Subject: Flat pneumatic parallel gripper with a long stroke

Hello,

We supply handling components to builders of assembly and packing machines, who fit them into their own equipment. They now run parts of very different widths on one line and have little height between stations. We want a low, double-acting pneumatic gripper with two parallel fingers that close on each other and open to 64 mm. Both must move equally, so that parts are centred. We expect to sell 3,000 a year.

At 5 bar each finger should grip with 90 N, measured 20 mm above its top face. The payload is 0.9 kg, and each finger must also carry 176 N vertically. Air is filtered, 1 to 7 bar, from the customer's valve. Duty is 60 cycles a minute at about 175 mm/s per finger, indoors, dry and fairly clean.

It must stay within 160 x 60 x 40 mm, fingers open and without jaws, and weigh no more than 800 g. Our customers' machines fix these connections:

- Base: four M5 threads in line at 36 mm pitch, also usable with M4 bolts from above; a 4 mm dowel hole and slot 130 mm apart.
- Long sides: two M5 threads each, 122 mm apart, 20 mm above the base.
- Facing up: four M5 threads on 106 x 43 mm.
- Each finger: four M4 threads on 26 x 20 mm, and a 3 mm dowel hole midway between the outer pair.
- Air: two M5 ports, both in one end.
- End positions: read by round 4 mm magnetic switches slid into the long sides.

This is a middle-priced product. Cost matters, but a gripper that works loose costs our customers more. We understand that you would build it in your precision machine shop, which has no formed grinding wheels and no nitriding.

Please send us a proposal.

Regards

## Design

**What the long jaws do to a low gripper**

The grip acts 20 mm above the finger, but the drive has to come from below. With 36 mm between the two, 90 N tips each finger with 90 × 0.036 = 3.2 N m. That moment sizes the guide.

The worst case is a part held off-centre at 7 bar. One finger touches first and takes the force of both cylinders.

**Four choices that set the layout**

A finger needs 90 N. Allowing 10% for friction, 90 / (0.9 × 0.5 MPa) = 200 mm², which is a 16 mm bore.

| Choice | Taken | Alternative, sized | Why it loses |
|---|---|---|---|
| Cylinders | two 16 mm bores side by side | one bore for both fingers: 400 mm², 22.6 mm, so 25 mm with common seals | walls, rail gap and finger add 17 mm: 42 mm high, limit 40 |
| Equal motion | a pinion between two racks | a slotted rocker swinging ±45°: 32 / 2 = 16 mm from its pivot to each cylinder | the body grows from 50 to 56 mm wide, and at both ends of the stroke the rocker pushes each rack sideways as hard as along |
| Guide | balls | plain slide, friction 0.1 | tipping on a 37 mm finger costs 2 × 0.1 × 36 / 37 = 19% of the grip, leaving 84 of 100 N before the seals take their share |
| Force take-off | a peg at the middle of each rack, reached by a long plate | a peg straight under its own finger | rack and bore shift outward by 35.7 mm: body about 213 mm long, limit 160 |

The body is 142 x 50 x 24 mm, and the fingers bring the height to 33 mm.

**Cylinders that are open in the middle**

Each bore holds a 68 mm rack with a piston on both ends. The peg needs a 40 mm slot through the bore's wall, and the pinion pocket also breaks in. Neither may reach a seal. At full stroke the piston's wear ring is still 0.5 mm past the slot and its seal 3.4 mm past it; squeezing the damper takes at most 0.4 mm from both. This sets the rack's length.

Each port feeds the chamber behind its own cap. A passage along the body then leads the air to the far chamber of the other bore. The racks are therefore driven in opposite directions, and both ports sit in one end.

The pinion has module 0.8 and 16 teeth, and turns 32 / 6.4 = 5 rad. It idles while the cylinders are balanced. With an off-centre part, and at the open stop, it carries one cylinder's force, 141 N at 7 bar: 141 / (8 × 0.8 × 0.3) = 73 MPa at the tooth root. Its 4 mm axle is held in the body below and in the rail above.

**From rack to finger**

A joint plate is screwed under each finger, passes below the other finger and drops a 4 mm peg into a notch across the rack. The notch is open sideways, so the peg puts no side load on the rack. Both cylinders at 7 bar give 281 N. In the plate's free length that is 281 × 6.4 / 10.2 + 14 = 190 MPa, plus 10 MPa from the peg's sideways offset, and the plate is hardened. Its tip is long enough to cover the slot when the gripper is open.

**A ball guide in a 37 mm finger**

A recirculating guide would need return channels and end turns in both fingers. With only 32 mm of travel, a loose row works: it rolls half as far as its finger. Eight 2.5 mm balls take 20.6 mm and shift 16 mm, so they fit in 37 mm. A ninth would need 39 mm.

The raceways are Gothic arches that touch each ball at 45°, so two rows carry load in every direction across the rail. At 90 N of grip the end ball's contact takes about 96 N, made up of 74 N from tipping and 22 N from the peg's sideways offset. With 281 N on one finger it takes about 300 N. Rail and fingers are hardened 440C.

Without a formed wheel, each flank is ground in several tangent passes, which leave fine crests. The estimated peak there is 4.0 GPa in the off-centre case, against a static limit of 4.2 GPa. A 5% margin on an estimate doesn't settle it.

**Ending the stroke**

Closed, the fingers' inner end plates meet. Open, the front piston meets a urethane damper at full stroke. Met 0.5 mm earlier, it would hold the opening at 63 mm until it was squeezed. The rear cylinder reaches the same damper through the pinion, so one is enough.

The rear piston's own cap lies 0.4 mm past full stroke. Tooth play can take 0.12 mm of that, and the pinion's play on its axle 0.05 mm. At 7 bar the damper carries 281 N and may give 0.23 mm, so it must have at least 281 / 0.23 = 1220 N/mm; length tolerances, still to be summed, will raise that. Its ring of 71 mm² is 3.1 mm thick, which asks for a hard grade of at least 1220 × 3.1 / 71 = 53 MPa. A softer one lets the rear piston knock on its cap.

**Pieces and how they are made**

| Piece | Material | Process and what it asks |
|---|---|---|
| Body | aluminium 6063-T6 | extruded, machined, hard anodised; features run lengthwise |
| Rail | stainless 440C | sawn from flat bar, drilled and grooved soft, hardened, ground |
| Finger | stainless 440C | investment cast, drilled soft, hardened, ground; stock on ground faces |
| Stopper plate | stainless 304 | stamped, countersunk |
| Joint plate | stainless 420 | investment cast with its peg, hardened, ground |
| Rack | stainless 303 | turned, milled, toothed; hard nickel, as there is no nitriding |
| Pinion | steel C45 | turned, hobbed, hardened |
| Piston, port, blind and damper caps | aluminium 6061-T6 | turned, anodised |
| Damper | TPU | moulded |
| Wear ring | acetal | moulded, split to spring into its groove |

The racks are austenitic so that the field of their magnets reaches the switch grooves. Seals, O-rings, balls, magnets, rollers, dowels, retaining rings and screws are bought. There is no cable in the gripper; a bought check valve comes in the box, and the customer adds hoses and switches.

**Assembly and service**

1. Plug the body's drillings. Slide in each rack with one piston on, and screw on the second from the far end, so that no seal crosses the slot or the pocket.
2. Fit the caps and retaining rings. Press in axle and dowels.
3. Put air on the closing port. Both racks rest against noses on their caps and are in time; drop in the pinion.
4. Screw the inner stopper plate to each finger and slide the fingers onto the loose rail. Load the balls at its ends and close the rows with the outer plates.
5. Set each joint plate parallel to the rail with a feeler, then tighten it.
6. Lower the guide: dowels enter first, then pegs, then axle. Fit the end bolts, open each finger about 12.6 mm and fit the inner bolts through them. Every screw is set with thread locker.

For service, any held part is first supported and the supply shut off; then the air is let out at the check valve's manual vent, which frees the part. The guide lifts off after four bolts, and the caps come out after their rings and, at the port end, the set screws.

**Check against the brief**

| Target | Verdict |
|---|---|
| 64 mm opening | met: the damper is first touched at 2 × 32 = 64 mm. Whether it is stiff enough to keep the rear piston off its own cap at 7 bar is to be tested |
| Equal motion | met, through the pinion, to within 0.12 + 0.05 + 0.05 = 0.22 mm of tooth, axle and peg play |
| 90 N per finger at 5 bar | to be tested: 100.5 N in theory, so losses must stay near 10% |
| 0.9 kg | to be tested with the grip: at 5 bar, 2 × 90 × 0.1 = 18 N of friction would hold 8.8 N of weight in gentle moves |
| 176 N vertical | met alone, with about 48 N on the worst ball contact, and with the rated grip, 96 + 48 = 144 N, or 4.0 × (144 / 300)^(1/3) = 3.1 GPa against 4.2 GPa; not shown together with an off-centre grip at 7 bar, where 300 + 48 N reaches 4.2 GPa |
| 60 cycles a minute, 175 mm/s | to be tested; two strokes take 2 × 32 / 175 = 0.37 s |
| 1 to 7 bar | travel to be tested at 1 bar, with the check valve fitted, since its pilot line must open it at that pressure too; leaks at 7 bar |
| 160 x 60 x 40 mm | met: 142.8 x 50 x 33 mm, open |
| 800 g | specified at 650 g; to be weighed |
| Machine, jaw and port connections | met: base 36 and 130 mm, sides 122 mm, top 106 x 43 mm, fingers 26 x 20 mm, both ports in one end |
| Switches | 4 mm grooves drawn, but without room for the anodising, which must be added; switching to be tested |
| Indoors, dry, fairly clean | met, but the guide has no cover |
| No formed wheels, no nitriding | met |
| Does not work loose | to be tested, once the tightening torques are worked out |
| Middle price at 3,000 a year | not costed; to be priced before release, check valve included |

These weak spots stay open:

- Off-centre gripping at 7 bar leaves little reserve at the balls, and none with the full vertical load on top. The fingers must grow to take more balls, and the contact be worked out again.
- The jaw threads are only 4 mm deep; what torque they bear must be worked out.
- Behind the raceway slits, the rail's bolt counterbores leave 0.75 mm of steel, and loaded balls pass the inner ones. The stress there must be calculated, and the counterbores narrowed if it is too high.
- The joint plates depend on careful setting, since their screw holes allow about 0.3° of turn; the feeler's size must be laid down.

One more is a hazard: by itself the gripper loses its grip without air, and the part can fall on someone. A pilot-operated check valve with a manual vent therefore comes in the box with every gripper, at extra cost. The customer fits it into the hose next to the closing port and branches its pilot line off the opening hose. How long the seals then hold 0.9 kg has to be tested; until that is known, the instructions keep people out from under a held part.

design.py (build123d, millimetres) builds the pieces and their assembly, and ends with product, the parts list, where each made piece names the folder of its shop programs. Its other words: bodies: what moves as one, the first standing still; joins: how the copies of a body hold; joints: a tree, each at 0 in the pose drawn; flexible: thin and springy; stops: copies that meet at the end of a range; loops: pins that close a linkage; couples: gears, screws, belts and cables; order: each copy with the way it comes from, and how far; show: about six seconds of the product at work; stands: false if it is held, hung or bolted down; mounted: what a wall, door or bench holds; along: threaded on before the wire is fixed; planet: wheels on a carrier; carries: the load of its use; yearly: how many are made in a year; spec: the ratings, loads, sizes and flows of such a product; drives: what moves each axis; tools: tool points with their payload.

FILE: design.py
"""Low-profile parallel air gripper: two bores of 16 mm, stroke 64 mm, drawn closed."""
from collections import namedtuple
from math import acos, cos, degrees, pi, radians, sin, tan

from build123d import *


# Holes
PITCH = {2: 0.4, 2.5: 0.45, 3: 0.5, 4: 0.7, 5: 0.8}  # ISO metric coarse
DRILL_POINT = 140
MOUTH = 0.2  # chamfer at tapped and reamed mouths
LEAD = 0.3  # lead-in of spigots and bores
REAM_STOCK, REAM_ROOM = 0.2, 0.6  # a reamed or ground hole's pilot is so much narrower and deeper


class Tap(namedtuple("Tap", "d depth")):
    """A blind tapped hole, with the core hole under it."""
    pitch = property(lambda self: PITCH[self.d])
    core = property(lambda self: self.d - self.pitch)
    core_depth = property(lambda self: self.depth + 1.5 * self.pitch + 0.1)


# Stroke
TRAVEL = 32  # of each finger

# Body
BODY_L, BODY_W, BODY_H, BODY_R = 142, 50, 24, 0.5
END = BODY_L / 2
CHANNEL_W, FLOOR_Z = 28, 20
BASE_RELIEF_W, RELIEF = 15, 0.3  # base relief
BORE_D, BORE_Y, BORE_Z = 16, 13, 10.6
COAT_ROOM = 0.04  # bores and locating holes are cut so much wider: anodising closes them by 0.025, to H9
BORE_LEAD_ANGLE = 20  # a cone from the whole width of each cap seat leads the seals into the bore
SWITCH_D, SWITCH_MOUTH, SWITCH_IN, SWITCH_Z = 4, 3, 2.2, 4.6
SEAT_D = 17
CLIP_GROOVE_D, CLIP_GROOVE_W = 17.8, 1.1  # groove for DIN 472 17 x 1
CAP_IN = 2.5  # from the body's end to the caps' flanges
MOUNT_TAP = Tap(5, 5.5)
SIDE_TAP_X, SIDE_TAP_Z = 61, 20
SHOULDER_TAPS = [(x, y) for x in (-53, 53) for y in (-21.5, 21.5)]
BASE_TAP, BASE_THROUGH_D, BASE_PITCH = Tap(5, 12), 4.3, 36  # M5 from below, or M4 bolts from above
BASE_HOLES = [((i - 1.5) * BASE_PITCH, 0) for i in range(4)]
LOCATE_D, LOCATE_DEPTH, LOCATE_X, LOCATE_SLOT_L = 4, 3, 65, 5  # 4 H9 hole and slot for ISO 2338 dowels
POCKET_D, POCKET_Z = 15, 6  # pinion pocket
SLOT_L, SLOT_W = 40, 5  # peg slots
LOCK_D, LOCK_L, LOCK_X = 2, 3, -67  # set screws that keep the port caps from turning
LOCK_TIP_D, DIMPLE = 0.5, 0.9  # their ISO 4027 cone points stand in dimples, which bear about 2.5 N m from a fitting

# Air ways: each passage joins the port chamber on its own side to the blind chamber on the other
PASSAGE_D, PASSAGE_Y, PASSAGE_Z = 2.5, 4.7, 3.2  # behind their plugs
PLUG_TAP, PLUG_L, PLUG_IN = Tap(3, 5.2), 4, 0.4  # set screws with thread sealant shut the passages' ends
AIR_D = 2.05  # the cross drillings are 14 diameters deep at most, so they and their balls are a little wide
PLUG_BALL_D, PLUG_BALL_IN, PLUG_SEAT_D, PLUG_SEAT, PLUG_MOUTH = 2.2, 1.1, 2.13, 2.4, 0.1  # pressed into reamed seats
FEED_X, FEED_Y, FEED_TOP = -60.7, 5.3, 9  # from the base, through the passage into the bore
FRONT_CROSS_X = 59.4
REAR_CROSS_X, RISER_Y = 62.4, 3.3
RISER_D, RISER_STEP_Z = 1.5, 4.5  # above its passage a riser narrows, to keep its wall to the other circuit's bore
FEEDS = [(FEED_X, -FEED_Y), (FEED_X, FEED_Y)]
RISERS = [(FRONT_CROSS_X, RISER_Y), (REAR_CROSS_X, -RISER_Y)]
CROSS_X = {-1: FRONT_CROSS_X, 1: REAR_CROSS_X}
CROSS_DEPTH = BODY_W / 2 + RISER_Y + 0.2
RISER_TOP = BORE_Z + 0.4

# Rail and ball rows
RAIL_L, RAIL_W, RAIL_H, RAIL_EDGE = 141.5, 12, 8, 0.3
RAIL_ACCESS_D = 7.5
END_BOLT_X = 66
INNER_BOLT_X = 30  # under the closed fingers
BOLTS = [(x, 0) for x in (-END_BOLT_X, END_BOLT_X, INNER_BOLT_X, -INNER_BOLT_X)]
BOLT_TAP, BOLT_L, BOLT_HOLE_D, BOLT_SINK_D, BOLT_SINK = Tap(4, 7.5), 10, 4.5, 8, 4.2
BOLT_SINK_R = 0.5  # against cracks in the quench
PIN_D = 3
DOWELS, DOWEL_L = [(-42, 0), (42, 0)], 8
DOWEL_DEPTH, DOWEL_ROOM = 4, 4.5  # in the body, in the rail: the dowels enter first, then the pegs, then the axle
DOWEL_SLOT_L = 5  # the second dowel only clocks the rail, in a slot
PRESS, SLIP = 0.02, 0.03  # dowels and axle are tight in the body; the rail lifts off its dowels
BALL_D, BALL_Y, BALL_Z = 2.5, 6.2, 26.2
PRELOAD = 0.003  # each finger's balls are picked from grades 1 um apart, 2 to 4 um over its gauged raceways
RACE_R, CONTACT_ANGLE = 1.3, 45  # the raceways are Gothic arches of 0.52 x the ball
ARCH_OFFSET = RACE_R - (BALL_D - PRELOAD) / 2  # each flank's centre lies so far beyond the ball's
RACE_RELIEF_W, RACE_RELIEF = 0.8, 1.45  # slit for the wheel's edge and for grease, and its depth from the ball's centre
ROW_BALLS, BALL_PITCH = 8, 2.58  # loose rows that roll half as far as their finger

# Finger and stopper plate
FINGER_L, FINGER_W, FINGER_H, FINGER_Z, FINGER_EDGE = 37, 27, 9, 24, 0.6
SADDLE_W, SADDLE_H, SADDLE_R = 12.8, 4.4, 0.6  # the channel that straddles the rail
FINGER_RELIEF_W = 13
JAW_TAP = Tap(4, 4)
JAW_PITCH_X, JAW_PITCH_Y = 26, 20
JAW_TAPS = [(i * JAW_PITCH_X / 2, j * JAW_PITCH_Y / 2) for i in (-1, 1) for j in (-1, 1)]
JAW_PIN_X, JAW_PIN_DEPTH = JAW_PITCH_X / 2, 3  # 3 H9 for an ISO 2338 dowel
ACCESS_D, ACCESS_X = 8, -2
PLATE_T, PLATE_W, PLATE_H, PLATE_R = 1.2, 26.6, FINGER_H - RELIEF, 1
PLATE_OPENING, TONGUE_Y, TONGUE_W, TONGUE_R = 13.6, 5.2, 1.7, 0.8  # round tongues reach into the rail's grooves and keep the balls in
PLATE_EYE_D, PLATE_EYE = 1.5, (0, (SADDLE_H + PLATE_H) / 2)  # the small hole over the rail
PLATE_TAP, PLATE_SCREW_L, PLATE_HOLE_D, PLATE_SINK_D = Tap(2, 3.4), 4, 2.2, 3.8
PLATE_HEAD_D, PLATE_HEAD_H = 3.5, 0.8  # JCIS 10-70 No. 0 type 3
PLATE_HEAD_IN = (PLATE_SINK_D - PLATE_TAP.d) / 2 - PLATE_HEAD_H  # the heads lie under the faces that meet on closing
PLATE_SCREWS = [(-10.3, 2.6), (10.3, 2.6)]
FINGER_X = FINGER_L / 2 + PLATE_T
ROW_X = FINGER_X + TRAVEL / 4
BALLS = [(ROW_X + (i - (ROW_BALLS - 1) / 2) * BALL_PITCH, y) for i in range(ROW_BALLS) for y in (-BALL_Y, BALL_Y)]

# Joint plate: under its own finger, past the other one, with a peg down into the rack
JOINT_W, JOINT_Y, JOINT_TIP_X, JOINT_R = 6.8, 10, -54, 0.5
JOINT_T, JOINT_STEP, JOINT_SEAT_L = 3.4, 0.4, 36
PEG_W, PEG_PLAY, PEG_Y, PEG_END_Z = 4, 0.05, 10.8, 15.2  # square, in a notch across the rack: it passes on no side load
PEG_ROOT_R, PEG_LEAD = 1.5, 0.5  # root and plate bear 220 MPa at most, with both cylinders on one finger at 7 bar
JOINT_TAP, JOINT_SCREW_L, JOINT_SCREW_X = Tap(2.5, 4.8), 6, 9  # far apart in close holes, they clock the plate to about 0.3 degrees
JOINT_HOLE_D, JOINT_SINK_D, JOINT_SINK = 2.6, 5, 1.6
JOINT_PIN_L, JOINT_PIN_DEPTH, JOINT_PIN_SEAT, JOINT_VENT_D = 5, 3, 2.3, 2  # a roller, shut in between finger and plate
RACK_X = -TRAVEL / 2
PEG_AT, PEG_L = (RACK_X - FINGER_X, JOINT_Y - PEG_Y), FINGER_Z - JOINT_T - PEG_END_Z

# Racks and pinion
MODULE, TEETH, PRESSURE_ANGLE, BACKLASH = 0.8, 16, 20, 0.06
PITCH_R, TOOTH_PITCH = MODULE * TEETH / 2, pi * MODULE
RACK_D, RACK_L, RACK_GAPS = 15.5, 68, 25
RACK_PITCH_Y = BORE_Y - PITCH_R
RACK_TIP_Y = RACK_PITCH_Y + MODULE
NOTCH_Z = 4.2  # the floor of the peg's notch lies above the pinion's teeth
RACK_TAP = Tap(3, 9)
GASKET_SEAT_D, GASKET_SEAT = 7.6, 0.8  # the gasket's recess is in the rack, not in the piston's face
MAGNET_D, MAGNET_L, MAGNET_PLAY, MAGNET_R, MAGNET_ANGLE = 2.5, 5, 0.1, 5.7, 30  # toward the switch groove
MAGNET_AT = (-MAGNET_R * cos(radians(MAGNET_ANGLE)), -MAGNET_R * sin(radians(MAGNET_ANGLE)))
PINION_FACE, PINION_FOOT, PINION_H, HUB_D, TOOTH_LEAD = 8, 0.6, 13.8, 8, 0.6
AXLE_D, AXLE_L, AXLE_Z, AXLE_BORE = 4, 19.8, 2.4, 4.05
AXLE_ROOM = AXLE_Z + AXLE_L - FLOOR_Z + 0.4

# Piston
PISTON_D, PISTON_L, NOSE_D, NOSE_L = 15.6, 9, 14.5, 1
SEAL_GROOVE_D, SEAL_GROOVE_W, SEAL_W, SEAL_LIP = 12, 2.6, 2.3, 0.2  # lip seal 16 x 12 x 2.3
SEAL_Z = PISTON_L - NOSE_L - SEAL_GROOVE_W
WEAR_GROOVE_D, WEAR_GROOVE_W, WEAR_Z = 14, 2.1, 2.5
WEAR_D, WEAR_W, WEAR_SPLIT = 15.9, 1.9, 1.2
GREASE_Z, GREASE_W = 0.9, 0.8
SPIGOT_D, SPIGOT_L, SPIGOT_ROOM, FIT = 5, 2.4, 2.8, 0.05
PISTON_SCREW_L, PISTON_HOLE_D, PISTON_SINK_D, PISTON_SINK = 12, 3.2, 6, 5

# Caps and damper
PORT_TAP, BOSS_D = Tap(5, 5.5), 8  # M5 x 0.8 air port
ORIFICE_D, PORT_FLANGE, BLIND_FLANGE, CAP_SPIGOT = 1.5, 2.9, 1.2, 4.1
CAP_RING_D, CORD, CAP_GROOVE_D, CAP_GROOVE_W, CAP_LAND = 14, 1, 14.4, 1.4, 1  # O-ring 14 x 1
FLANGE_D, CAP_EDGE = 16.8, 0.1  # the spigot centres the cap, so its flange has room in the seat
DIMPLE_AT = (0, FLANGE_D / 2, CAP_IN - END - LOCK_X)
TAPER = 2 * tan(radians(BORE_LEAD_ANGLE))  # under its flange a cap has the cone of the lead-in, and stops on it
CAP_PLAY = 0.1  # it goes so far past its place, so that its retaining ring always snaps in
SEAT_DEPTH = {end: CAP_IN + flange + CAP_PLAY - (SEAT_D - FLANGE_D) / TAPER for end, flange in ((-1, PORT_FLANGE), (1, BLIND_FLANGE))}
DAMPER_D, DAMPER_HOLE_D, DAMPER_T, DAMPER_SEAT, DAMPER_PLAY = 12, 7, 3.1, 2, 0.2
BEAD_D, BEAD_T = 12.8, 0.8  # the damper's bead snaps under a lip of its cap
DAMPER_VENT_W, DAMPER_VENT = 1.2, 0.4  # lets air under the piston
OPEN_STOP_X = RACK_X + TRAVEL + RACK_L / 2 + PISTON_L
DAMPER_X = OPEN_STOP_X + DAMPER_T  # the front piston meets it at full stroke
DAMPER_CAP_L = END - CAP_IN - DAMPER_X + DAMPER_SEAT
STOP_D, STOP_GAP = 10, 0.4  # noses on port and blind caps, just clear of the closed pistons: racks pushed against them are in time
CAP_L = END - CAP_IN - OPEN_STOP_X - STOP_GAP
STOP_VENT_W, STOP_VENT = 2, 1.5  # leads the air out across a port cap's nose
CLIP_T, CLIP_BACK, CLIP_TIP, CLIP_EYE_D, CLIP_EYE_R, CLIP_LUG_D, CLIP_ANGLE = 1, 2, 1.3, 1.7, 6.8, 3.6, 25  # DIN 472 17 x 1

UP = (Align.CENTER, Align.CENTER, Align.MIN)
DOWN = (Align.CENTER, Align.CENTER, Align.MAX)
STANDING = (Align.CENTER, Align.MIN)


def facing(origin, normal):
    """A place on a face, with z out of the face."""
    return Plane(origin, z_dir=normal).location


def point_length(d):
    return d / 2 / tan(radians(DRILL_POINT / 2))


def bored(d, depth):
    Cylinder(d / 2, depth, align=DOWN, mode=Mode.SUBTRACT)


def drilled(d, depth):
    bored(d, depth)
    with Locations((0, 0, -depth)):
        Cone(0, d / 2, point_length(d), align=DOWN, mode=Mode.SUBTRACT)


def chamfered(d, size=MOUTH):
    Cone(d / 2 - size, d / 2 + size, 2 * size, align=DOWN, mode=Mode.SUBTRACT)


def tapped(tap):
    drilled(tap.core, tap.core_depth)
    bored(tap.d, tap.depth)
    chamfered(tap.d)


def reamed(d, depth, play=0.0):
    drilled(d - REAM_STOCK, depth + REAM_ROOM)
    bored(d + play, depth)
    chamfered(d)


def slot_from_below(part, at, length, width, depth):
    """A dowel's slot along x, with a chamfered mouth."""
    with BuildSketch(Plane(at)) as slot:
        SlotOverall(length, width)
    extrude(slot.sketch, depth, mode=Mode.SUBTRACT)
    chamfer(part.edges(Select.LAST).group_by(Axis.Z)[0], MOUTH)


def air_drilling(depth):
    drilled(AIR_D, depth)
    bored(PLUG_SEAT_D, PLUG_SEAT)
    chamfered(PLUG_SEAT_D, PLUG_MOUTH)


def half_section(*points):
    """The (radius, z) outline of a round piece."""
    with BuildSketch(Plane.XZ) as section:
        with BuildLine():
            Polyline(*points, close=True)
        make_face()
    return section.sketch


def groove(root_d, z, width):
    revolve(half_section((root_d / 2, z), (SEAT_D, z), (SEAT_D, z + width), (root_d / 2, z + width)), Axis.Z, mode=Mode.SUBTRACT)


def body_section(bore_d=BORE_D + COAT_ROOM, floor_z=FLOOR_Z):
    """The extruded profile, with its channel, switch grooves, bores and air passages."""
    with BuildSketch() as section:
        Rectangle(BODY_W, BODY_H, align=STANDING)
        with Locations((0, floor_z)):
            Rectangle(CHANNEL_W, BODY_H, align=STANDING, mode=Mode.SUBTRACT)
        fillet(section.vertices(), BODY_R)
        Trapezoid(BASE_RELIEF_W, RELIEF, 45, align=STANDING, mode=Mode.SUBTRACT)
        with Locations((0, SWITCH_Z)):
            with GridLocations(BODY_W - 2 * SWITCH_IN, 0, 2, 1):
                Circle(SWITCH_D / 2, mode=Mode.SUBTRACT)
            with GridLocations(BODY_W, 0, 2, 1):
                Rectangle(2 * SWITCH_IN, SWITCH_MOUTH, mode=Mode.SUBTRACT)
        with Locations((-BORE_Y, BORE_Z), (BORE_Y, BORE_Z)):
            Circle(bore_d / 2, mode=Mode.SUBTRACT)
        with Locations((-PASSAGE_Y, PASSAGE_Z), (PASSAGE_Y, PASSAGE_Z)):
            Circle(PASSAGE_D / 2, mode=Mode.SUBTRACT)
    return section.sketch


def make_body():
    with BuildPart() as body:
        extrude(Plane.YZ * body_section(), END, both=True)
        # Ends: cap seats, ring grooves, threads of the passage plugs
        for end in (-1, 1):
            with Locations(*[facing((end * END, y, BORE_Z), (end, 0, 0)) for y in (-BORE_Y, BORE_Y)]):
                bored(SEAT_D, SEAT_DEPTH[end])
                chamfered(SEAT_D)
                with Locations((0, 0, -CAP_IN)):
                    Cylinder(CLIP_GROOVE_D / 2, CLIP_GROOVE_W, align=UP, mode=Mode.SUBTRACT)
                with Locations((0, 0, -SEAT_DEPTH[end])):
                    Cone(BORE_D / 2, SEAT_D / 2, (SEAT_D - BORE_D) / TAPER, align=DOWN, mode=Mode.SUBTRACT)
            with Locations(*[facing((end * END, y, PASSAGE_Z), (end, 0, 0)) for y in (-PASSAGE_Y, PASSAGE_Y)]):
                bored(*PLUG_TAP)
                chamfered(PLUG_TAP.d)
        # Sides: mounting threads, set screws, cross drillings
        for side in (-1, 1):
            y, out = side * BODY_W / 2, (0, side, 0)
            with Locations(*[facing((x, y, SIDE_TAP_Z), out) for x in (-SIDE_TAP_X, SIDE_TAP_X)]):
                tapped(MOUNT_TAP)
            with Locations(facing((LOCK_X, y, BORE_Z), out)):
                bored(LOCK_D, BODY_W / 2 - BORE_Y)
                chamfered(LOCK_D, PLUG_MOUTH)
            with Locations(facing((CROSS_X[side], y, BORE_Z), out)):
                air_drilling(CROSS_DEPTH)
        # Top: shoulder threads, rail fixings, pinion pocket, peg slots
        with Locations((0, 0, BODY_H)), Locations(*SHOULDER_TAPS):
            tapped(MOUNT_TAP)
        with Locations((0, 0, FLOOR_Z)):
            bored(POCKET_D, FLOOR_Z - POCKET_Z)
            chamfered(POCKET_D, LEAD)
            with Locations(*BOLTS):
                tapped(BOLT_TAP)
            with Locations(*DOWELS):
                reamed(PIN_D, DOWEL_DEPTH, -PRESS)
        with Locations((0, 0, POCKET_Z)):
            reamed(AXLE_D, POCKET_Z - AXLE_Z, -PRESS)
        with BuildSketch(Plane.XY.offset(FLOOR_Z)):
            with GridLocations(0, 2 * PEG_Y, 1, 2):
                SlotOverall(SLOT_L, SLOT_W)
        extrude(amount=BORE_Z - FLOOR_Z, mode=Mode.SUBTRACT)
        # Base: mounting threads, locating hole and slot, air drillings
        under = lambda places: Locations(*[facing((x, y, RELIEF), (0, 0, -1)) for x, y in places])
        with under(BASE_HOLES):
            bored(BASE_THROUGH_D, FLOOR_Z)
            bored(*BASE_TAP)
            chamfered(BASE_TAP.d)
        with under([(-LOCATE_X, 0)]):
            bored(LOCATE_D + COAT_ROOM, LOCATE_DEPTH)
            chamfered(LOCATE_D)
        slot_from_below(body, (LOCATE_X, 0, RELIEF), LOCATE_SLOT_L + COAT_ROOM, LOCATE_D + COAT_ROOM, LOCATE_DEPTH)
        with under(FEEDS):
            air_drilling(FEED_TOP - RELIEF)
        with under(RISERS):
            air_drilling(RISER_STEP_Z - RELIEF)
            drilled(RISER_D, RISER_TOP - RELIEF)
    return body.part


def race_section(stock=0.0):
    """The room of one ball row: two Gothic arches face to face, each with a relief at its root."""
    with BuildSketch() as race:
        Circle(BALL_D)
        for centre in PolarLocations(ARCH_OFFSET, 4, CONTACT_ANGLE).local_locations:
            with Locations(centre):
                Circle(RACE_R - stock, mode=Mode.INTERSECT)
        if not stock:
            Rectangle(2 * RACE_RELIEF, RACE_RELIEF_W)
    return race.sketch


def raceways(z, stock=0.0):
    """Cuts the room of both ball rows out of a section, leaving stock on the flanks."""
    race = race_section(stock)
    with Locations((-BALL_Y, z), (BALL_Y, z)):
        add(race, mode=Mode.SUBTRACT)


def race_mouths(length, z):
    """Lead-ins for the balls, at both ends of both raceways."""
    with Locations(*[facing((end * length / 2, y, z), (end, 0, 0)) for end in (-1, 1) for y in (-BALL_Y, BALL_Y)]):
        chamfered(BALL_D, LEAD)


def make_rail():
    with BuildPart() as rail:
        with BuildSketch(Plane.YZ) as section:
            Rectangle(RAIL_W, RAIL_H, align=STANDING)
            chamfer(section.vertices(), RAIL_EDGE)
            raceways(BALL_Z - FLOOR_Z)
        extrude(amount=RAIL_L / 2, both=True)
        race_mouths(RAIL_L, BALL_Z - FLOOR_Z)
        with Locations((0, 0, RAIL_H)):
            with Locations(*BASE_HOLES):
                Hole(RAIL_ACCESS_D / 2)
            with Locations(*BOLTS):
                CounterBoreHole(BOLT_HOLE_D / 2, BOLT_SINK_D / 2, BOLT_SINK)
                chamfered(BOLT_SINK_D)
        floors = rail.edges().filter_by(GeomType.CIRCLE).filter_by_position(Axis.Z, RAIL_H - BOLT_SINK - 0.01, RAIL_H - BOLT_SINK + 0.01)
        fillet(floors.group_by(SortBy.RADIUS)[-1], BOLT_SINK_R)
        with Locations(Rot(180, 0, 0)):
            reamed(AXLE_BORE, AXLE_ROOM)
            with Locations(DOWELS[0]):
                reamed(PIN_D, DOWEL_ROOM, SLIP)
        slot_from_below(rail, (*DOWELS[1], 0), DOWEL_SLOT_L + SLIP, PIN_D + SLIP, DOWEL_ROOM)
    return rail.part


def finger_section(stock=0.0):
    """The finger's profile, with stock on the faces that are ground: lands, sides, feet and raceways."""
    with BuildSketch() as section:
        with Locations((0, -stock)):
            Rectangle(FINGER_W + 2 * stock, FINGER_H + 2 * stock, align=STANDING)
        chamfer(section.vertices().group_by(Axis.Y)[-1], FINGER_EDGE + 2 * stock)
        with Locations((0, FINGER_H + stock)):
            Trapezoid(FINGER_RELIEF_W + 2 * stock, RELIEF + stock, 45, rotation=180, align=STANDING, mode=Mode.SUBTRACT)
        RectangleRounded(SADDLE_W, 2 * SADDLE_H, SADDLE_R, mode=Mode.SUBTRACT)
        raceways(BALL_Z - FINGER_Z, stock)
    return section.sketch


def make_finger():
    """Stands on its feet, with +x toward its outer end."""
    with BuildPart() as finger:
        extrude(Plane.YZ * finger_section(), FINGER_L / 2, both=True)
        race_mouths(FINGER_L, BALL_Z - FINGER_Z)
        # Top: the jaw's threads and dowel hole, and the way to the bolts underneath
        with Locations((0, 0, FINGER_H)), Locations(*JAW_TAPS):
            tapped(JAW_TAP)
        with Locations((JAW_PIN_X, 0, FINGER_H - RELIEF)):
            bored(PIN_D, JAW_PIN_DEPTH)
            chamfered(PIN_D)
        with Locations((ACCESS_X, 0, FINGER_H - RELIEF)):
            Hole(ACCESS_D / 2)
            chamfered(ACCESS_D)
        # Ends: stopper plate screws
        with Locations(*[facing((end * FINGER_L / 2, y, z), (end, 0, 0)) for end in (-1, 1) for y, z in PLATE_SCREWS]):
            tapped(PLATE_TAP)
        # Foot: joint plate screws and pin
        with Locations(*[facing((x, -JOINT_Y, 0), (0, 0, -1)) for x in (-JOINT_SCREW_X, JOINT_SCREW_X)]):
            tapped(JOINT_TAP)
        with Locations(facing((0, -JOINT_Y, 0), (0, 0, -1))):
            reamed(PIN_D, JOINT_PIN_DEPTH)
    return finger.part


def stopper_corners():
    """(across, up, radius) round the stopper plate."""
    low, high = (BALL_Z - FINGER_Z + way * TONGUE_W / 2 for way in (-1, 1))
    side, small = PLATE_OPENING / 2, PLATE_T / 2
    half = [(side, SADDLE_H, small), (side, high, small), (TONGUE_Y, high, TONGUE_R), (TONGUE_Y, low, TONGUE_R), (side, low, small), (side, 0, small),
            (PLATE_W / 2, 0, PLATE_R), (PLATE_W / 2, PLATE_H, PLATE_R)]
    return half + [(-x, y, radius) for x, y, radius in half[::-1]]


def make_stopper_plate():
    with BuildPart() as plate:
        with BuildSketch() as outline:
            Polygon(*[(x, y) for x, y, _ in stopper_corners()], align=None)
            for x, y, radius in stopper_corners():
                fillet(outline.vertices().sort_by_distance((x, y, 0))[0], radius)
            with Locations(PLATE_EYE):
                Circle(PLATE_EYE_D / 2, mode=Mode.SUBTRACT)
        extrude(amount=PLATE_T)
        with Locations((0, 0, PLATE_T)), Locations(*PLATE_SCREWS):
            CounterSinkHole(PLATE_HOLE_D / 2, PLATE_SINK_D / 2, counter_sink_angle=90)
    return plate.part


def joint_blank(stock=0.0):
    """The plate and its peg, with stock on top and on the peg's flanks."""
    tip, heel = JOINT_TIP_X - FINGER_X, JOINT_SEAT_L / 2
    with BuildPart() as blank:
        with BuildSketch(Plane.XY.offset(-JOINT_T)):
            with Locations(((tip + heel) / 2, 0)):
                RectangleRounded(heel - tip, JOINT_W, JOINT_R)
        extrude(amount=JOINT_T + stock)
        with Locations((-heel, 0, stock - JOINT_STEP)):  # clears the stopper plates and the other finger
            Box(-tip, JOINT_W, JOINT_T, align=(Align.MAX, Align.CENTER, Align.MIN), mode=Mode.SUBTRACT)
        flank, root = (PEG_W - PEG_PLAY) / 2 + stock, PEG_ROOT_R - stock
        with BuildSketch(Plane((*PEG_AT, -JOINT_T), (1, 0, 0), (0, -1, 0))):
            with BuildLine():
                Polyline((flank + root, 0), (0, 0), (0, -PEG_L), (flank, -PEG_L), (flank, -root))
                RadiusArc((flank, -root), (flank + root, 0), root)
            make_face()
            mirror(about=Plane.YZ)
        extrude(amount=PEG_W / 2, both=True)
    return blank.part


def make_joint_plate():
    """Its origin is the middle of the seat that bears on the finger."""
    with BuildPart() as joint:
        add(joint_blank())
        chamfer(joint.edges().group_by(Axis.Z)[0].filter_by(Axis.Y), PEG_LEAD)
        with Locations(Pos(0, 0, -JOINT_T) * Rot(180, 0, 0)):
            with GridLocations(2 * JOINT_SCREW_X, 0, 2, 1):
                CounterBoreHole(JOINT_HOLE_D / 2, JOINT_SINK_D / 2, JOINT_SINK)
        CounterBoreHole(JOINT_VENT_D / 2, PIN_D / 2, JOINT_PIN_SEAT)
        chamfered(PIN_D)
    return joint.part


def make_rack():
    """Lies along x, teeth toward +y, notch up."""
    slope = tan(radians(PRESSURE_ANGLE))
    half_gap = lambda y: (TOOTH_PITCH / 2 + BACKLASH) / 2 + (y - RACK_PITCH_Y) * slope
    root, top = RACK_PITCH_Y - 1.25 * MODULE, RACK_D / 2
    with BuildPart() as rack:
        Cylinder(RACK_D / 2, RACK_L, rotation=(0, 90, 0))
        chamfer(rack.edges().filter_by(GeomType.CIRCLE), LEAD)
        with Locations((0, RACK_TIP_Y, 0)):
            Box(RACK_L, RACK_D, RACK_D, align=(Align.CENTER, Align.MIN, Align.CENTER), mode=Mode.SUBTRACT)
        with BuildSketch():
            with GridLocations(TOOTH_PITCH, 0, RACK_GAPS, 1):
                Polygon((-half_gap(root), root), (half_gap(root), root), (half_gap(top), top), (-half_gap(top), top), align=None)
        extrude(amount=RACK_D, both=True, mode=Mode.SUBTRACT)
        with BuildSketch(Plane.XZ):
            wall = [(PEG_W / 2, NOTCH_Z), (PEG_W / 2, top - PEG_LEAD), (PEG_W / 2 + 2 * PEG_LEAD, top + PEG_LEAD)]
            Polygon(*wall, *[(-x, z) for x, z in wall[::-1]], align=None)
        extrude(amount=RACK_D, both=True, mode=Mode.SUBTRACT)
        for end in (-1, 1):
            with Locations(facing((end * RACK_L / 2, 0, 0), (end, 0, 0))):
                tapped(RACK_TAP)
                bored(SPIGOT_D, SPIGOT_ROOM)
                bored(GASKET_SEAT_D, GASKET_SEAT)
            with Locations(facing((end * RACK_L / 2, *MAGNET_AT), (end, 0, 0))):
                drilled(MAGNET_D + MAGNET_PLAY, MAGNET_L + MAGNET_PLAY)
    return rack.part


def pinion_section():
    """Involute teeth, the first on +x."""
    angle = radians(PRESSURE_ANGLE)
    base, root, tip = PITCH_R * cos(angle), PITCH_R - 1.25 * MODULE, PITCH_R + MODULE
    involute = lambda a: tan(a) - a
    half_tooth = lambda r: (TOOTH_PITCH / 2 - BACKLASH) / (2 * PITCH_R) + involute(angle) - involute(acos(min(base / r, 1)))
    flank = lambda r, side: (r * cos(half_tooth(r)), side * r * sin(half_tooth(r)))
    radii = [base + (tip - base) * (i / 5) ** 2 for i in range(6)]
    with BuildSketch() as tooth:
        with BuildLine():
            for side in (-1, 1):
                Line((0, 0), flank(base, side))
                Spline([flank(r, side) for r in radii])
            ThreePointArc(flank(tip, -1), (tip, 0), flank(tip, 1))
        make_face()
    with BuildSketch() as section:
        Circle(root)
        with PolarLocations(0, TEETH):
            add(tooth.sketch)
    return section.sketch


def pinion_outline():
    """(radius, z) of the turned blank, from the top. The teeth's ends are chamfered to slide into mesh."""
    hub, tip, shoulder = HUB_D / 2, PITCH_R + MODULE, PINION_FOOT + PINION_FACE
    return [(hub - MOUTH, PINION_H), (hub, PINION_H - MOUTH), (hub, shoulder), (tip - TOOTH_LEAD, shoulder), (tip, shoulder - TOOTH_LEAD),
            (tip, PINION_FOOT + TOOTH_LEAD), (tip - TOOTH_LEAD, PINION_FOOT), (hub, PINION_FOOT), (hub, MOUTH), (hub - MOUTH, 0)]


def make_pinion():
    """The long hub reaches up to the rail, which keeps the pinion in mesh."""
    with BuildPart() as pinion:
        revolve(half_section((0, PINION_H), *pinion_outline(), (0, 0)), Axis.Z)
        extrude(pinion_section(), PINION_H, dir=(0, 0, 1), mode=Mode.INTERSECT)
        Hole(AXLE_BORE / 2)
        with Locations(Pos(0, 0, PINION_H), Rot(180, 0, 0)):
            chamfered(AXLE_BORE, LEAD)
    return pinion.part


def piston_outline():
    """(radius, z) from the nose to the end of the spigot, without the grooves."""
    nose, land, spigot = NOSE_D / 2, PISTON_D / 2, (SPIGOT_D - FIT) / 2
    return [(nose - LEAD, PISTON_L), (nose, PISTON_L - LEAD), (nose, SEAL_Z), (land, SEAL_Z), (land, MOUTH), (land - MOUTH, 0),
            (spigot, 0), (spigot, LEAD - SPIGOT_L), (spigot - LEAD, -SPIGOT_L)]


def make_piston():
    """z = 0 bears on the rack; the nose faces the chamber."""
    with BuildPart() as piston:
        revolve(half_section((0, PISTON_L), *piston_outline(), (0, -SPIGOT_L)), Axis.Z)
        groove(SEAL_GROOVE_D, SEAL_Z, SEAL_GROOVE_W)
        groove(WEAR_GROOVE_D, WEAR_Z, WEAR_GROOVE_W)
        groove(WEAR_GROOVE_D, GREASE_Z, GREASE_W)
        with Locations((0, 0, PISTON_L)):
            CounterBoreHole(PISTON_HOLE_D / 2, PISTON_SINK_D / 2, PISTON_SINK)
    return piston.part


def cap_outline(flange, nose_d=STOP_D, length=CAP_L):
    """(radius, z) of every cap, from the face under the retaining ring (z = 0): flange, cone, spigot, and a nose that the air passes round."""
    rim, spigot, nose, end = FLANGE_D / 2, (BORE_D - FIT) / 2, nose_d / 2, -flange - CAP_SPIGOT
    return [(rim - CAP_EDGE, 0), (rim, -CAP_EDGE), (rim, -flange), (spigot, -flange - 2 * (rim - spigot) / TAPER), (spigot, end + LEAD), (spigot - LEAD, end),
            (nose, end), (nose, LEAD - length), (nose - LEAD, -length)]


def cap_groove_z(flange):
    return CAP_LAND - flange - CAP_SPIGOT


def make_port_cap():
    boss = BOSS_D / 2
    with BuildPart() as cap:
        revolve(half_section((0, CAP_IN), (boss - MOUTH, CAP_IN), (boss, CAP_IN - MOUTH), (boss, 0),
                             *cap_outline(PORT_FLANGE), (0, -CAP_L)), Axis.Z)
        groove(CAP_GROOVE_D, cap_groove_z(PORT_FLANGE), CAP_GROOVE_W)
        with Locations((0, 0, CAP_IN)):
            tapped(PORT_TAP)
            Hole(ORIFICE_D / 2)
        with Locations((0, 0, -CAP_L)):
            Box(BORE_D, STOP_VENT_W, STOP_VENT, align=UP, mode=Mode.SUBTRACT)
        with Locations(facing(DIMPLE_AT, (0, 1, 0))):
            Cone(0, DIMPLE, DIMPLE, align=DOWN, mode=Mode.SUBTRACT)
    return cap.part


def make_blind_cap():
    with BuildPart() as cap:
        revolve(half_section((0, 0), *cap_outline(BLIND_FLANGE), (0, -CAP_L)), Axis.Z)
        groove(CAP_GROOVE_D, cap_groove_z(BLIND_FLANGE), CAP_GROOVE_W)
    return cap.part


def damper_cap_outline():
    return cap_outline(BLIND_FLANGE, NOSE_D, DAMPER_CAP_L)


def make_damper_cap():
    with BuildPart() as cap:
        revolve(half_section((0, 0), *damper_cap_outline(), (0, -DAMPER_CAP_L)), Axis.Z)
        groove(CAP_GROOVE_D, cap_groove_z(BLIND_FLANGE), CAP_GROOVE_W)
        with Locations(facing((0, 0, -DAMPER_CAP_L), (0, 0, -1))):
            bored(DAMPER_D, DAMPER_SEAT)
            chamfered(DAMPER_D, LEAD)
            with Locations((0, 0, -DAMPER_SEAT)):
                Cylinder((BEAD_D + DAMPER_PLAY) / 2, BEAD_T + DAMPER_PLAY, align=UP, mode=Mode.SUBTRACT)
    return cap.part


def make_damper():
    with BuildPart() as damper:
        Cylinder(BEAD_D / 2, BEAD_T, align=UP)
        Cylinder((DAMPER_D - DAMPER_PLAY) / 2, DAMPER_T, align=UP)
        levels = damper.edges().filter_by(GeomType.CIRCLE).group_by(Axis.Z)
        chamfer(levels[0] + levels[-1], LEAD)
        Hole(DAMPER_HOLE_D / 2)
        with Locations((0, 0, DAMPER_T)):
            Box(DAMPER_VENT_W, 2 * DAMPER_D, DAMPER_VENT, align=DOWN, mode=Mode.SUBTRACT)
    return damper.part


def make_wear_ring():
    with BuildPart() as ring:
        with BuildSketch():
            Circle(WEAR_D / 2)
            Circle(WEAR_GROOVE_D / 2, mode=Mode.SUBTRACT)
            Rectangle(WEAR_D, WEAR_SPLIT, align=(Align.MIN, Align.CENTER), mode=Mode.SUBTRACT)
        extrude(amount=WEAR_W)
    return ring.part


# Bought parts
def make_piston_seal():
    """Heel on z = 0; both lips are drawn free, into the bore and the groove's floor."""
    inner, outer = SEAL_GROOVE_D / 2, BORE_D / 2
    middle = (inner + outer) / 2
    lip = [(0.75, 0), (0.75, 0.9), (outer - middle + SEAL_LIP, SEAL_W - 0.3), (0.65, SEAL_W)]
    with BuildPart() as seal:
        revolve(half_section(*[(middle + r, z) for r, z in lip], (middle, SEAL_W / 2), *[(middle - r, z) for r, z in lip[::-1]]), Axis.Z)
    return seal.part


def make_retaining_ring():
    """DIN 472 as fitted, with its lugs toward -x."""
    with BuildPart() as ring:
        with BuildSketch():
            Circle(CLIP_GROOVE_D / 2)
            with Locations(((CLIP_TIP - CLIP_BACK) / 2, 0)):
                Circle((CLIP_GROOVE_D - CLIP_BACK - CLIP_TIP) / 2, mode=Mode.SUBTRACT)
            eyes = PolarLocations(CLIP_EYE_R, 2, 180 - CLIP_ANGLE, 2 * CLIP_ANGLE, endpoint=True)
            with eyes:
                Circle(CLIP_LUG_D / 2)
                Rectangle(CLIP_LUG_D / 2, CLIP_LUG_D, align=(Align.MIN, Align.CENTER))
            gap = SEAT_D * tan(radians(CLIP_ANGLE / 2))
            Polygon((0, 0), (-SEAT_D, gap), (-SEAT_D, -gap), align=None, mode=Mode.SUBTRACT)
            with eyes:
                Circle(CLIP_EYE_D / 2, mode=Mode.SUBTRACT)
        extrude(amount=CLIP_T)
    return ring.part


def make_o_ring(bore):
    with BuildPart() as ring:
        Torus((bore + CORD) / 2, CORD / 2)
    return ring.part


def make_ball(d):
    with BuildPart() as ball:
        Sphere(d / 2)
    return ball.part


def make_pin(d, length, edge):
    with BuildPart() as pin:
        Cylinder(d / 2, length, align=UP)
        chamfer(pin.edges().filter_by(GeomType.CIRCLE), edge)
    return pin.part


def screw_tip(d, length):
    return [(d / 2, 0.12 * d - length), (0.38 * d, -length), (0, -length)]


def hex_socket(key, top, depth):
    with BuildSketch(Plane.XY.offset(top)) as socket:
        RegularPolygon(key / 2, 6, major_radius=False)
    extrude(socket.sketch, -depth, mode=Mode.SUBTRACT)


def make_cap_screw(d, length, head_d, key):
    with BuildPart() as screw:
        revolve(half_section((0, d), (0.45 * head_d, d), (head_d / 2, 0.9 * d), (head_d / 2, 0), (d / 2, 0), *screw_tip(d, length)), Axis.Z)
        hex_socket(key, d, 0.55 * d)
    return screw.part


def make_set_screw(d, length, key, tip_d):
    with BuildPart() as screw:
        revolve(half_section((0, 0), (d / 2, 0), (d / 2, (d - tip_d) / 2 - length), (tip_d / 2, -length), (0, -length)), Axis.Z)
        hex_socket(key, 0, 0.4 * length)
    return screw.part


def make_button_screw(d, length, head_d, head_h, key):
    with BuildPart() as screw:
        with BuildSketch(Plane.XZ):
            with BuildLine():
                side = Polyline((head_d / 2, 0.15 * head_h), (head_d / 2, 0), (d / 2, 0), *screw_tip(d, length), (0, head_h), (0.2 * head_d, head_h))
                RadiusArc(side @ 1, side @ 0, head_d / 2)
            make_face()
        revolve(axis=Axis.Z)
        hex_socket(key, head_h, 0.6 * head_h)
    return screw.part


def make_stopper_screw():
    """Countersunk, with the top of its head on z = 0."""
    d, head = PLATE_TAP.d, PLATE_HEAD_D / 2
    with BuildPart() as screw:
        revolve(half_section((0, 0), (head, 0), (head, head - d / 2 - PLATE_HEAD_H), (d / 2, -PLATE_HEAD_H), *screw_tip(d, PLATE_SCREW_L)), Axis.Z)
        for plane in (Plane.XZ, Plane.YZ):  # cross recess
            with BuildSketch(plane):
                Trapezoid(1.1 * d, 0.55 * d, 55, rotation=180, align=STANDING)
            extrude(amount=d / 8, both=True, mode=Mode.SUBTRACT)
    return screw.part

if __name__ == "__main__":
    finger, stopper_plate, joint_plate = make_finger(), make_stopper_plate(), make_joint_plate()
    rack, piston, wear_ring, port_cap = make_rack(), make_piston(), make_wear_ring(), make_port_cap()
    piston_seal, retaining_ring, stopper_screw = make_piston_seal(), make_retaining_ring(), make_stopper_screw()
    cap_o_ring, piston_o_ring = make_o_ring(CAP_RING_D), make_o_ring(SPIGOT_D)
    guide_ball, plug_ball = make_ball(BALL_D), make_ball(PLUG_BALL_D)
    rail_dowel, joint_pin, magnet = make_pin(PIN_D, DOWEL_L, LEAD), make_pin(PIN_D, JOINT_PIN_L, LEAD), make_pin(MAGNET_D, MAGNET_L, 0.15)
    rail_bolt = make_cap_screw(BOLT_TAP.d, BOLT_L, head_d=7, key=3)
    piston_screw = make_cap_screw(RACK_TAP.d, PISTON_SCREW_L, head_d=5.5, key=2.5)
    joint_screw = make_button_screw(JOINT_TAP.d, JOINT_SCREW_L, head_d=4.7, head_h=1.4, key=1.5)
    set_screw, passage_plug = make_set_screw(LOCK_D, LOCK_L, key=0.9, tip_d=LOCK_TIP_D), make_set_screw(PLUG_TAP.d, PLUG_L, key=1.5, tip_d=2)

    # The right finger runs with the front rack; the left finger and the rear rack are the same, half a turn round.
    halves = [Rot(0, 0, 0), Rot(0, 0, 180)]
    outward = {end: Rot(0, end * 90, 0) for end in (-1, 1)}
    fingers = [half * Pos(FINGER_X, 0, FINGER_Z) for half in halves]
    joints = [place * Pos(0, -JOINT_Y, 0) for place in fingers]
    plates = [place * Rot(0, 0, turn) * Plane.YZ.offset(FINGER_L / 2).location for place in fingers for turn in (180, 0)]
    racks = [half * Pos(RACK_X, -BORE_Y, BORE_Z) for half in halves]
    pistons = [place * Pos(end * RACK_L / 2, 0, 0) * outward[end] for place in racks for end in (-1, 1)]
    magnets = [place * Pos(end * (RACK_L / 2 - MAGNET_L - MAGNET_PLAY), *MAGNET_AT) * outward[end] for place in racks for end in (-1, 1)]
    caps = [Pos(end * (END - CAP_IN), y, BORE_Z) * Rot(0, 0, 90 - 90 * end) * outward[1] for end in (-1, 1) for y in (-BORE_Y, BORE_Y)]
    flanges = [PORT_FLANGE, PORT_FLANGE, BLIND_FLANGE, BLIND_FLANGE]
    plugs = [Pos(end * (END - PLUG_IN), y, PASSAGE_Z) * outward[end] for end in (-1, 1) for y in (-PASSAGE_Y, PASSAGE_Y)]
    lock_y = BORE_Y + FLANGE_D / 2 - DIMPLE + LOCK_TIP_D / 2 + LOCK_L

    assembly = Compound(children=[
        Location((0, 0, 0)) * make_body(),  # Body-1
        *[Pos(x, y, RELIEF + PLUG_BALL_IN) * plug_ball for x, y in FEEDS + RISERS],  # Plug ball
        *[Pos(CROSS_X[side], side * (BODY_W / 2 - PLUG_BALL_IN), BORE_Z) * plug_ball for side in (-1, 1)],  # Plug ball
        *[place * passage_plug for place in plugs],  # Passage plug
        *[place * Rot(0, 0, turn) * port_cap for place, turn in zip(caps, (0, 180))],  # Port cap
        caps[2] * make_damper_cap(),  # Damper cap-1
        caps[3] * make_blind_cap(),  # Blind cap-1
        Pos(DAMPER_X, -BORE_Y, BORE_Z) * outward[-1] * make_damper(),  # Damper-1
        *[place * Pos(0, 0, cap_groove_z(flange) + CAP_GROOVE_W / 2) * cap_o_ring for place, flange in zip(caps, flanges)],  # Cap O-ring
        *[place * Pos(0, 0, (CLIP_GROOVE_W - CLIP_T) / 2) * retaining_ring for place in caps],  # Retaining ring
        *[facing((LOCK_X, side * lock_y, BORE_Z), (0, side, 0)) * set_screw for side in (-1, 1)],  # Set screw
        *[place * rack for place in racks],  # Rack
        *[place * magnet for place in magnets],  # Magnet
        *[place * piston for place in pistons],  # Piston
        *[place * Pos(0, 0, -GASKET_SEAT / 2) * piston_o_ring for place in pistons],  # Piston O-ring
        *[place * Pos(0, 0, SEAL_Z) * piston_seal for place in pistons],  # Piston seal
        *[place * Pos(0, 0, WEAR_Z + (WEAR_GROOVE_W - WEAR_W) / 2) * wear_ring for place in pistons],  # Wear ring
        *[place * Pos(0, 0, PISTON_L - PISTON_SINK) * piston_screw for place in pistons],  # Piston screw
        Location((0, 0, AXLE_Z)) * make_pin(AXLE_D, AXLE_L, LEAD),  # Pinion axle-1
        Location((0, 0, POCKET_Z), (0, 0, degrees(RACK_X / PITCH_R))) * make_pinion(),  # Pinion-1
        *[Pos(x, y, FLOOR_Z - DOWEL_DEPTH) * rail_dowel for x, y in DOWELS],  # Rail dowel
        Location((0, 0, FLOOR_Z)) * make_rail(),  # Rail-1
        *[Pos(x, y, FLOOR_Z + RAIL_H - BOLT_SINK) * rail_bolt for x, y in BOLTS],  # Rail bolt
        *[place * finger for place in fingers],  # Finger
        *[half * Pos(x, y, BALL_Z) * outward[1] * guide_ball for half in halves for x, y in BALLS],  # Guide ball
        *[place * stopper_plate for place in plates],  # Stopper plate
        *[place * Pos(x, y, PLATE_T - PLATE_HEAD_IN) * Rot(0, 0, 45) * stopper_screw for place in plates for x, y in PLATE_SCREWS],  # Stopper screw
        *[place * joint_plate for place in joints],  # Joint plate
        *[place * Pos(0, 0, -JOINT_PIN_SEAT) * joint_pin for place in joints],  # Joint pin
        *[place * Pos(x, 0, JOINT_SINK - JOINT_T) * Rot(180, 0, 0) * joint_screw for place in joints for x in (-JOINT_SCREW_X, JOINT_SCREW_X)],  # Joint screw
    ])


def copies(piece, *numbers):
    return [f"{piece}-{n}" for n in numbers]


def put(names, way, travel, **more):
    return {"put": names, "from": way, "travel": travel, **more}


def carriage_copies(n):
    return [f"Finger-{n}", *copies("Stopper plate", 2 * n - 1, 2 * n), *copies("Stopper screw", *range(4 * n - 3, 4 * n + 1))]


def finger_copies(n):
    return [*carriage_copies(n), f"Joint plate-{n}", f"Joint pin-{n}", *copies("Joint screw", 2 * n - 1, 2 * n)]


def rack_copies(n):
    at_each_end = ("Piston", "Piston screw", "Piston O-ring", "Piston seal", "Wear ring", "Magnet")
    return [f"Rack-{n}", *[name for piece in at_each_end for name in copies(piece, 2 * n - 1, 2 * n)]]


def ball_copies(n):
    return copies("Guide ball", *range(2 * ROW_BALLS * (n - 1) + 1, 2 * ROW_BALLS * n + 1))


def rack_steps(n, opens):
    """Rack n goes in with its trailing piston; the other piston meets it from the far end.
    So both seals enter heel first, and neither crosses the peg slot or the pinion pocket."""
    (first, back), (second, ahead) = ends = [(2 * n - 1, [-opens, 0, 0]), (2 * n, [opens, 0, 0])]
    dressed = [{"group": f"piston {k}", "steps": [
        {"put": [f"Piston-{k}"]}, put([f"Wear ring-{k}"], way, 12), put([f"Piston seal-{k}"], way, 10), put([f"Piston O-ring-{k}"], [-way[0], 0, 0], 6)]}
        for k, way in ends]
    rack = [{"put": [f"Rack-{n}"]}, *[put([f"Magnet-{k}"], way, 10) for k, way in ends], put([f"@piston {first}"], back, 12), put([f"Piston screw-{first}"], back, 22)]
    return [*dressed, {"group": f"rack {n}", "steps": rack}, put([f"@rack {n}"], back, 95),
            put([f"@piston {second}"], ahead, 60), put([f"Piston screw-{second}"], ahead, 65)]


def finger_group(n, opens):
    inward = [-opens, 0, 0]
    return {"group": f"finger {n}", "steps": [
        {"put": [f"Finger-{n}"]}, put([f"Stopper plate-{2 * n - 1}"], inward, 10), put(copies("Stopper screw", 4 * n - 3, 4 * n - 2), inward, 10)]}


def guide_steps(n, opens):
    """Slides finger n onto the rail. With their ends flush, the raceways form two funnelled holes:
    the balls are pushed in there, up to the inner stopper plate, and shut in."""
    way, balls = [opens, 0, 0], ball_copies(n)
    on_rail = ["Rail-1", *[name for k in range(1, n) for name in carriage_copies(k) + ball_copies(k)]]
    flush = {name: [opens * (FINGER_X + FINGER_L / 2 - RAIL_L / 2), 0, 0] for name in on_rail}
    return [put([f"@finger {n}"], way, 80), *[put(balls[i:i + 2], way, 60, aside=flush) for i in range(0, len(balls), 2)],
            put([f"Stopper plate-{2 * n}"], way, 40), put(copies("Stopper screw", 4 * n - 1, 4 * n), way, 40)]


def joint_steps(n):
    """A joint plate goes onto the finished guide, where it is set parallel to the rail against a feeler and then screwed tight."""
    return [put([f"Joint pin-{n}"], BELOW, 10), put([f"Joint plate-{n}"], BELOW, 12), put(copies("Joint screw", 2 * n - 1, 2 * n), BELOW, 16)]


def cap_steps(n, cap, end):
    inward, way = [-end, 0, 0], [end, 0, 0]
    damper = [put(["Damper-1"], inward, 8)] if cap == "Damper cap-1" else []
    return [{"group": f"cap {n}", "steps": [{"put": [cap]}, put([f"Cap O-ring-{n}"], inward, 12), *damper]},
            put([f"@cap {n}"], way, 18), put([f"Retaining ring-{n}"], way, 8)]


ABOVE, BELOW, FRONT, REAR = [0, 0, 1], [0, 0, -1], [0, -1, 0], [0, 1, 0]
CAPS = [("Port cap-1", -1), ("Port cap-2", -1), ("Damper cap-1", 1), ("Blind cap-1", 1)]
OPENS, FINGERS = {1: 1, 2: -1}, {1: "right finger", 2: "left finger"}
BALL_TURN = degrees(1 / (BALL_D * cos(radians(CONTACT_ANGLE))))  # for each mm of its finger
BOLT_OPENING = 5 * TOOTH_PITCH  # opened by five teeth, the fingers' access holes lie over the inner rail bolts
PART_OPEN = {name: [opens * BOLT_OPENING * share, 0, 0] for n, opens in OPENS.items()
             for names, share in ((finger_copies(n) + rack_copies(n), 1), (ball_copies(n), 0.5)) for name in names}
HARD_STAINLESS = "#cbc4bd stainless steel"  # warm grey from the heat treatment
GRIP_N, RATED_BAR, MOST_BAR = 90, 5, 7
GRIP_POINT_Z = FINGER_Z + FINGER_H + 20

product = {
    "name": "Long-stroke parallel air gripper, bore 16, stroke 64",
    "yearly": 3000,
    "pieces": {
        "Body": {"folder": "body", "material": "aluminium 6063-T6", "finish": "anodised aluminium"},
        "Rail": {"folder": "rail", "material": "stainless steel 440C", "finish": HARD_STAINLESS},
        "Finger": {"folder": "finger", "material": "stainless steel 440C", "finish": HARD_STAINLESS},
        "Stopper plate": {"folder": "stopper_plate", "material": "stainless steel 304", "finish": "stainless steel"},
        "Joint plate": {"folder": "joint_plate", "material": "stainless steel 420", "finish": HARD_STAINLESS},
        "Rack": {"folder": "rack", "material": "stainless steel 303", "finish": "nickel"},
        "Pinion": {"folder": "pinion", "material": "steel C45", "finish": "blackened steel"},
        "Piston": {"folder": "piston", "material": "aluminium 6061-T6", "finish": "anodised aluminium"},
        "Port cap": {"folder": "port_cap", "material": "aluminium 6061-T6", "finish": "anodised aluminium"},
        "Blind cap": {"folder": "blind_cap", "material": "aluminium 6061-T6", "finish": "anodised aluminium"},
        "Damper cap": {"folder": "damper_cap", "material": "aluminium 6061-T6", "finish": "anodised aluminium"},
        "Damper": {"folder": "damper", "material": "TPU", "finish": "#c9a24a plastic"},
        "Wear ring": {"folder": "wear_ring", "material": "acetal (POM)", "finish": "white plastic", "flexible": True},
        "Piston seal": {"bought": "pneumatic piston lip seal 16 x 12 x 2.3 NBR", "material": "rubber NBR", "finish": "black rubber", "grams": 0.2},
        "Cap O-ring": {"bought": f"ORING {CAP_RING_D}x{CORD}", "material": "rubber NBR"},
        "Piston O-ring": {"bought": f"ORING {SPIGOT_D}x{CORD}", "material": "rubber NBR"},
        "Retaining ring": {"bought": "internal circlip DIN 472 17 x 1", "material": "spring steel", "finish": "blackened steel", "grams": 0.6, "flexible": True},
        "Pinion axle": {"bought": f"needle roller DIN 5402 {AXLE_D} x {AXLE_L}", "material": "bearing steel 100Cr6", "finish": "steel", "grams": 1.9},
        "Guide ball": {"bought": f"BALL {BALL_D}"},
        "Plug ball": {"bought": f"BALL {PLUG_BALL_D}", "finish": "stainless steel"},
        "Magnet": {"bought": f"MAGNET {MAGNET_D}x{MAGNET_L}"},
        "Rail bolt": {"bought": f"ISO4762 M{BOLT_TAP.d}x{BOLT_L}", "finish": "zinc steel"},
        "Rail dowel": {"bought": f"ISO2338 {PIN_D}x{DOWEL_L}"},
        "Joint pin": {"bought": f"cylindrical roller DIN 5402 {PIN_D} x {JOINT_PIN_L}", "material": "stainless steel 420", "finish": "stainless steel", "grams": 0.3},
        "Joint screw": {"bought": f"ISO7380 M{JOINT_TAP.d}x{JOINT_SCREW_L}"},
        "Piston screw": {"bought": f"ISO4762 M{RACK_TAP.d}x{PISTON_SCREW_L}"},
        "Set screw": {"bought": f"cone-point set screw ISO 4027 M{LOCK_D}x{LOCK_L}", "material": "alloy steel 42CrMo4", "finish": "blackened steel", "grams": 0.05,
                      "threads": [{"male": True, "d": LOCK_D, "pitch": PITCH[LOCK_D], "from": [0, 0, 0], "to": [0, 0, (LOCK_D - LOCK_TIP_D) / 2 - LOCK_L]}]},
        "Passage plug": {"bought": f"ISO4026 M{PLUG_TAP.d}x{PLUG_L}"},
        "Stopper screw": {"bought": f"countersunk cross-recessed screw JCIS 10-70 No. 0 type 3 M{PLATE_TAP.d}x{PLATE_SCREW_L}",
                          "material": "stainless steel 304", "finish": "stainless steel", "grams": 0.1,
                          "threads": [{"male": True, "d": PLATE_TAP.d, "pitch": PLATE_TAP.pitch, "from": [0, 0, -PLATE_HEAD_H], "to": [0, 0, -PLATE_SCREW_L]}]},
    },
    "bodies": {
        "frame": ["Body-1"],
        "front rack": rack_copies(1), "rear rack": rack_copies(2), "pinion": ["Pinion-1"],
        "right finger": finger_copies(1), "left finger": finger_copies(2),
        **{ball.lower(): [ball] for n in OPENS for ball in ball_copies(n)},
    },
    "joins": [  # every screw is also set with thread locker, and the passage plugs with sealant
        *[[name, "Body-1", "press"] for name in (*copies("Plug ball", *range(1, 7)), *copies("Rail dowel", 1, 2), "Pinion axle-1")],
        ["Damper-1", "Damper cap-1", "snap"],
    ],
    "joints": [
        {"name": "open", "type": "slide", "on": "frame", "moves": "front rack", "at": [RACK_X, -BORE_Y, BORE_Z], "axis": [1, 0, 0], "range": [0, TRAVEL]},
        {"name": "pinion", "type": "hinge", "on": "frame", "moves": "pinion", "at": [0, 0, BORE_Z], "axis": [0, 0, 1]},
        {"name": "rear rack", "type": "slide", "on": "frame", "moves": "rear rack", "at": [-RACK_X, BORE_Y, BORE_Z], "axis": [-1, 0, 0], "range": [0, TRAVEL]},
        *[{"name": FINGERS[n], "type": "slide", "on": "frame", "moves": FINGERS[n], "at": [opens * FINGER_X, 0, BALL_Z], "axis": [opens, 0, 0], "range": [0, TRAVEL]}
          for n, opens in OPENS.items()],
        *[{"name": ball.lower(), "type": "turn-slide", "on": "frame", "moves": ball.lower(), "at": [opens * x, opens * y, BALL_Z], "axis": [opens, 0, 0], "about": [0, 0, 1], "range": {"slide": [0, TRAVEL / 2]}}
          for n, opens in OPENS.items() for ball, (x, y) in zip(ball_copies(n), BALLS)],
    ],
    "stops": [
        {"joint": "open", "at": 0, "between": ["Stopper plate-1", "Stopper plate-3"]},
        {"joint": "open", "at": TRAVEL, "between": ["Piston-2", "Damper-1"]},
    ],
    "loops": [  # the pegs of the joint plates, in the racks' notches
        {"between": [rack, FINGERS[n]], "type": "slot", "along": [0, 1, 0], "at": [OPENS[n] * RACK_X, -OPENS[n] * PEG_Y, PEG_END_Z + PEG_W / 4], "axis": [0, 0, 1]}
        for n, rack in ((1, "front rack"), (2, "rear rack"))
    ],
    "couples": [
        {"follows": "pinion", "drive": "open", "ratio": degrees(1 / PITCH_R), "between": ["Pinion-1", "Rack-1"]},
        {"follows": "rear rack", "drive": "pinion", "ratio": radians(PITCH_R), "between": ["Rack-2", "Pinion-1"]},
        *[{"follows": f"{ball.lower()}.{move}", "drive": FINGERS[n], "ratio": ratio, "between": [ball, race], "friction": True, "planet": True}
          for n in OPENS for ball, (x, y) in zip(ball_copies(n), BALLS)
          for move, ratio, race in (("slide", 0.5, f"Finger-{n}"), ("turn", -y / BALL_Y * BALL_TURN, "Rail-1"))],
    ],
    # Supply: air at 1 to 7 bar from an outside 5/2 valve; the front port opens, the rear port shuts. Nothing is electric.
    # Each cylinder gives 201 mm2 x 0.5 MPa = 100 N, of which 90 N reach its finger; without air a check valve in the closing hose, packed with the gripper, keeps the grip.
    "drives": [{"joint": "open", "by": ["Body-1", "Piston-1"], "rated": GRIP_N, "peak": GRIP_N * MOST_BAR / RATED_BAR, "speed": 175, "brake": False}],
    "tools": [{"on": "Finger-1", "at": [0, 0, GRIP_POINT_Z], "payload_kg": 0.9}],
    "order": [
        {"put": ["Body-1"]},
        put(copies("Plug ball", 1, 2, 3, 4), BELOW, 6), put(["Plug ball-5"], FRONT, 6), put(["Plug ball-6"], REAR, 6),
        put(copies("Passage plug", 1, 2), [-1, 0, 0], 8), put(copies("Passage plug", 3, 4), [1, 0, 0], 8),
        *[step for n, opens in OPENS.items() for step in rack_steps(n, opens)],
        *[step for n, (cap, end) in enumerate(CAPS, 1) for step in cap_steps(n, cap, end)],
        put(["Set screw-1"], FRONT, 8), put(["Set screw-2"], REAR, 8),
        put(["Pinion axle-1", *copies("Rail dowel", 1, 2)], ABOVE, 25),
        put(["Pinion-1"], ABOVE, 22),  # air on the closing port has put both racks against their caps, which times them
        *[finger_group(n, opens) for n, opens in OPENS.items()],
        {"group": "guide", "steps": [{"put": ["Rail-1"]}, *[step for n, opens in OPENS.items() for step in guide_steps(n, opens)],
                                     *[step for n in OPENS for step in joint_steps(n)]]},
        put(["@guide"], ABOVE, 15),  # held by its closed fingers; the pegs' chamfers draw the racks off their caps
        put(copies("Rail bolt", 1, 2), ABOVE, 22),
        put(copies("Rail bolt", 3, 4), ABOVE, 22, aside=PART_OPEN),  # the pinion turns with the racks
    ],
    "show": [
        {"move": {"open": TRAVEL}, "seconds": 1.4}, {"move": {"open": 12}, "seconds": 1}, {"move": {"open": 12}, "seconds": 1},
        {"move": {"open": TRAVEL}, "seconds": 1}, {"move": {"open": 0}, "seconds": 1.4},
    ],
    "carries": [{"on": [f"Finger-{n}"], "newtons": 176} for n in OPENS],
    "stands": False,
    "mounted": ["Body-1"],
    "spec": {
        "size": [BODY_L, BODY_W, FINGER_Z + FINGER_H],
        "grams": 650,
        "mates": [["Port cap-1", "M5"], ["Port cap-2", "M5"], ["Body-1", "M5"], ["Finger-1", "M4"], ["Finger-2", "M4"]],
        "work": [{"drive": "open", "by": "fluid", "out": f"{side} finger", "travel": TRAVEL, "newtons": GRIP_N, "rated": pi * BORE_D ** 2 / 4 * RATED_BAR / 10}
                 for side in ("right", "left")],
        "loads": [{"in": "Body-1", "bar": MOST_BAR},
                  *[{"on": f"Finger-{n}", "newtons": GRIP_N, "way": [opens, 0, 0], "at": [opens * FINGER_X, 0, GRIP_POINT_Z]} for n, opens in OPENS.items()]],
        "flows": [{"of": "air", "bar": MOST_BAR, "in": [2 - END, y, BORE_Z], "out": [REAR_CROSS_X - 1 if y < 0 else 45, -y, BORE_Z + (STOP_D + BORE_D) / 4], "bore": 1.2}
                  for y in (-BORE_Y, BORE_Y)],
    },
}
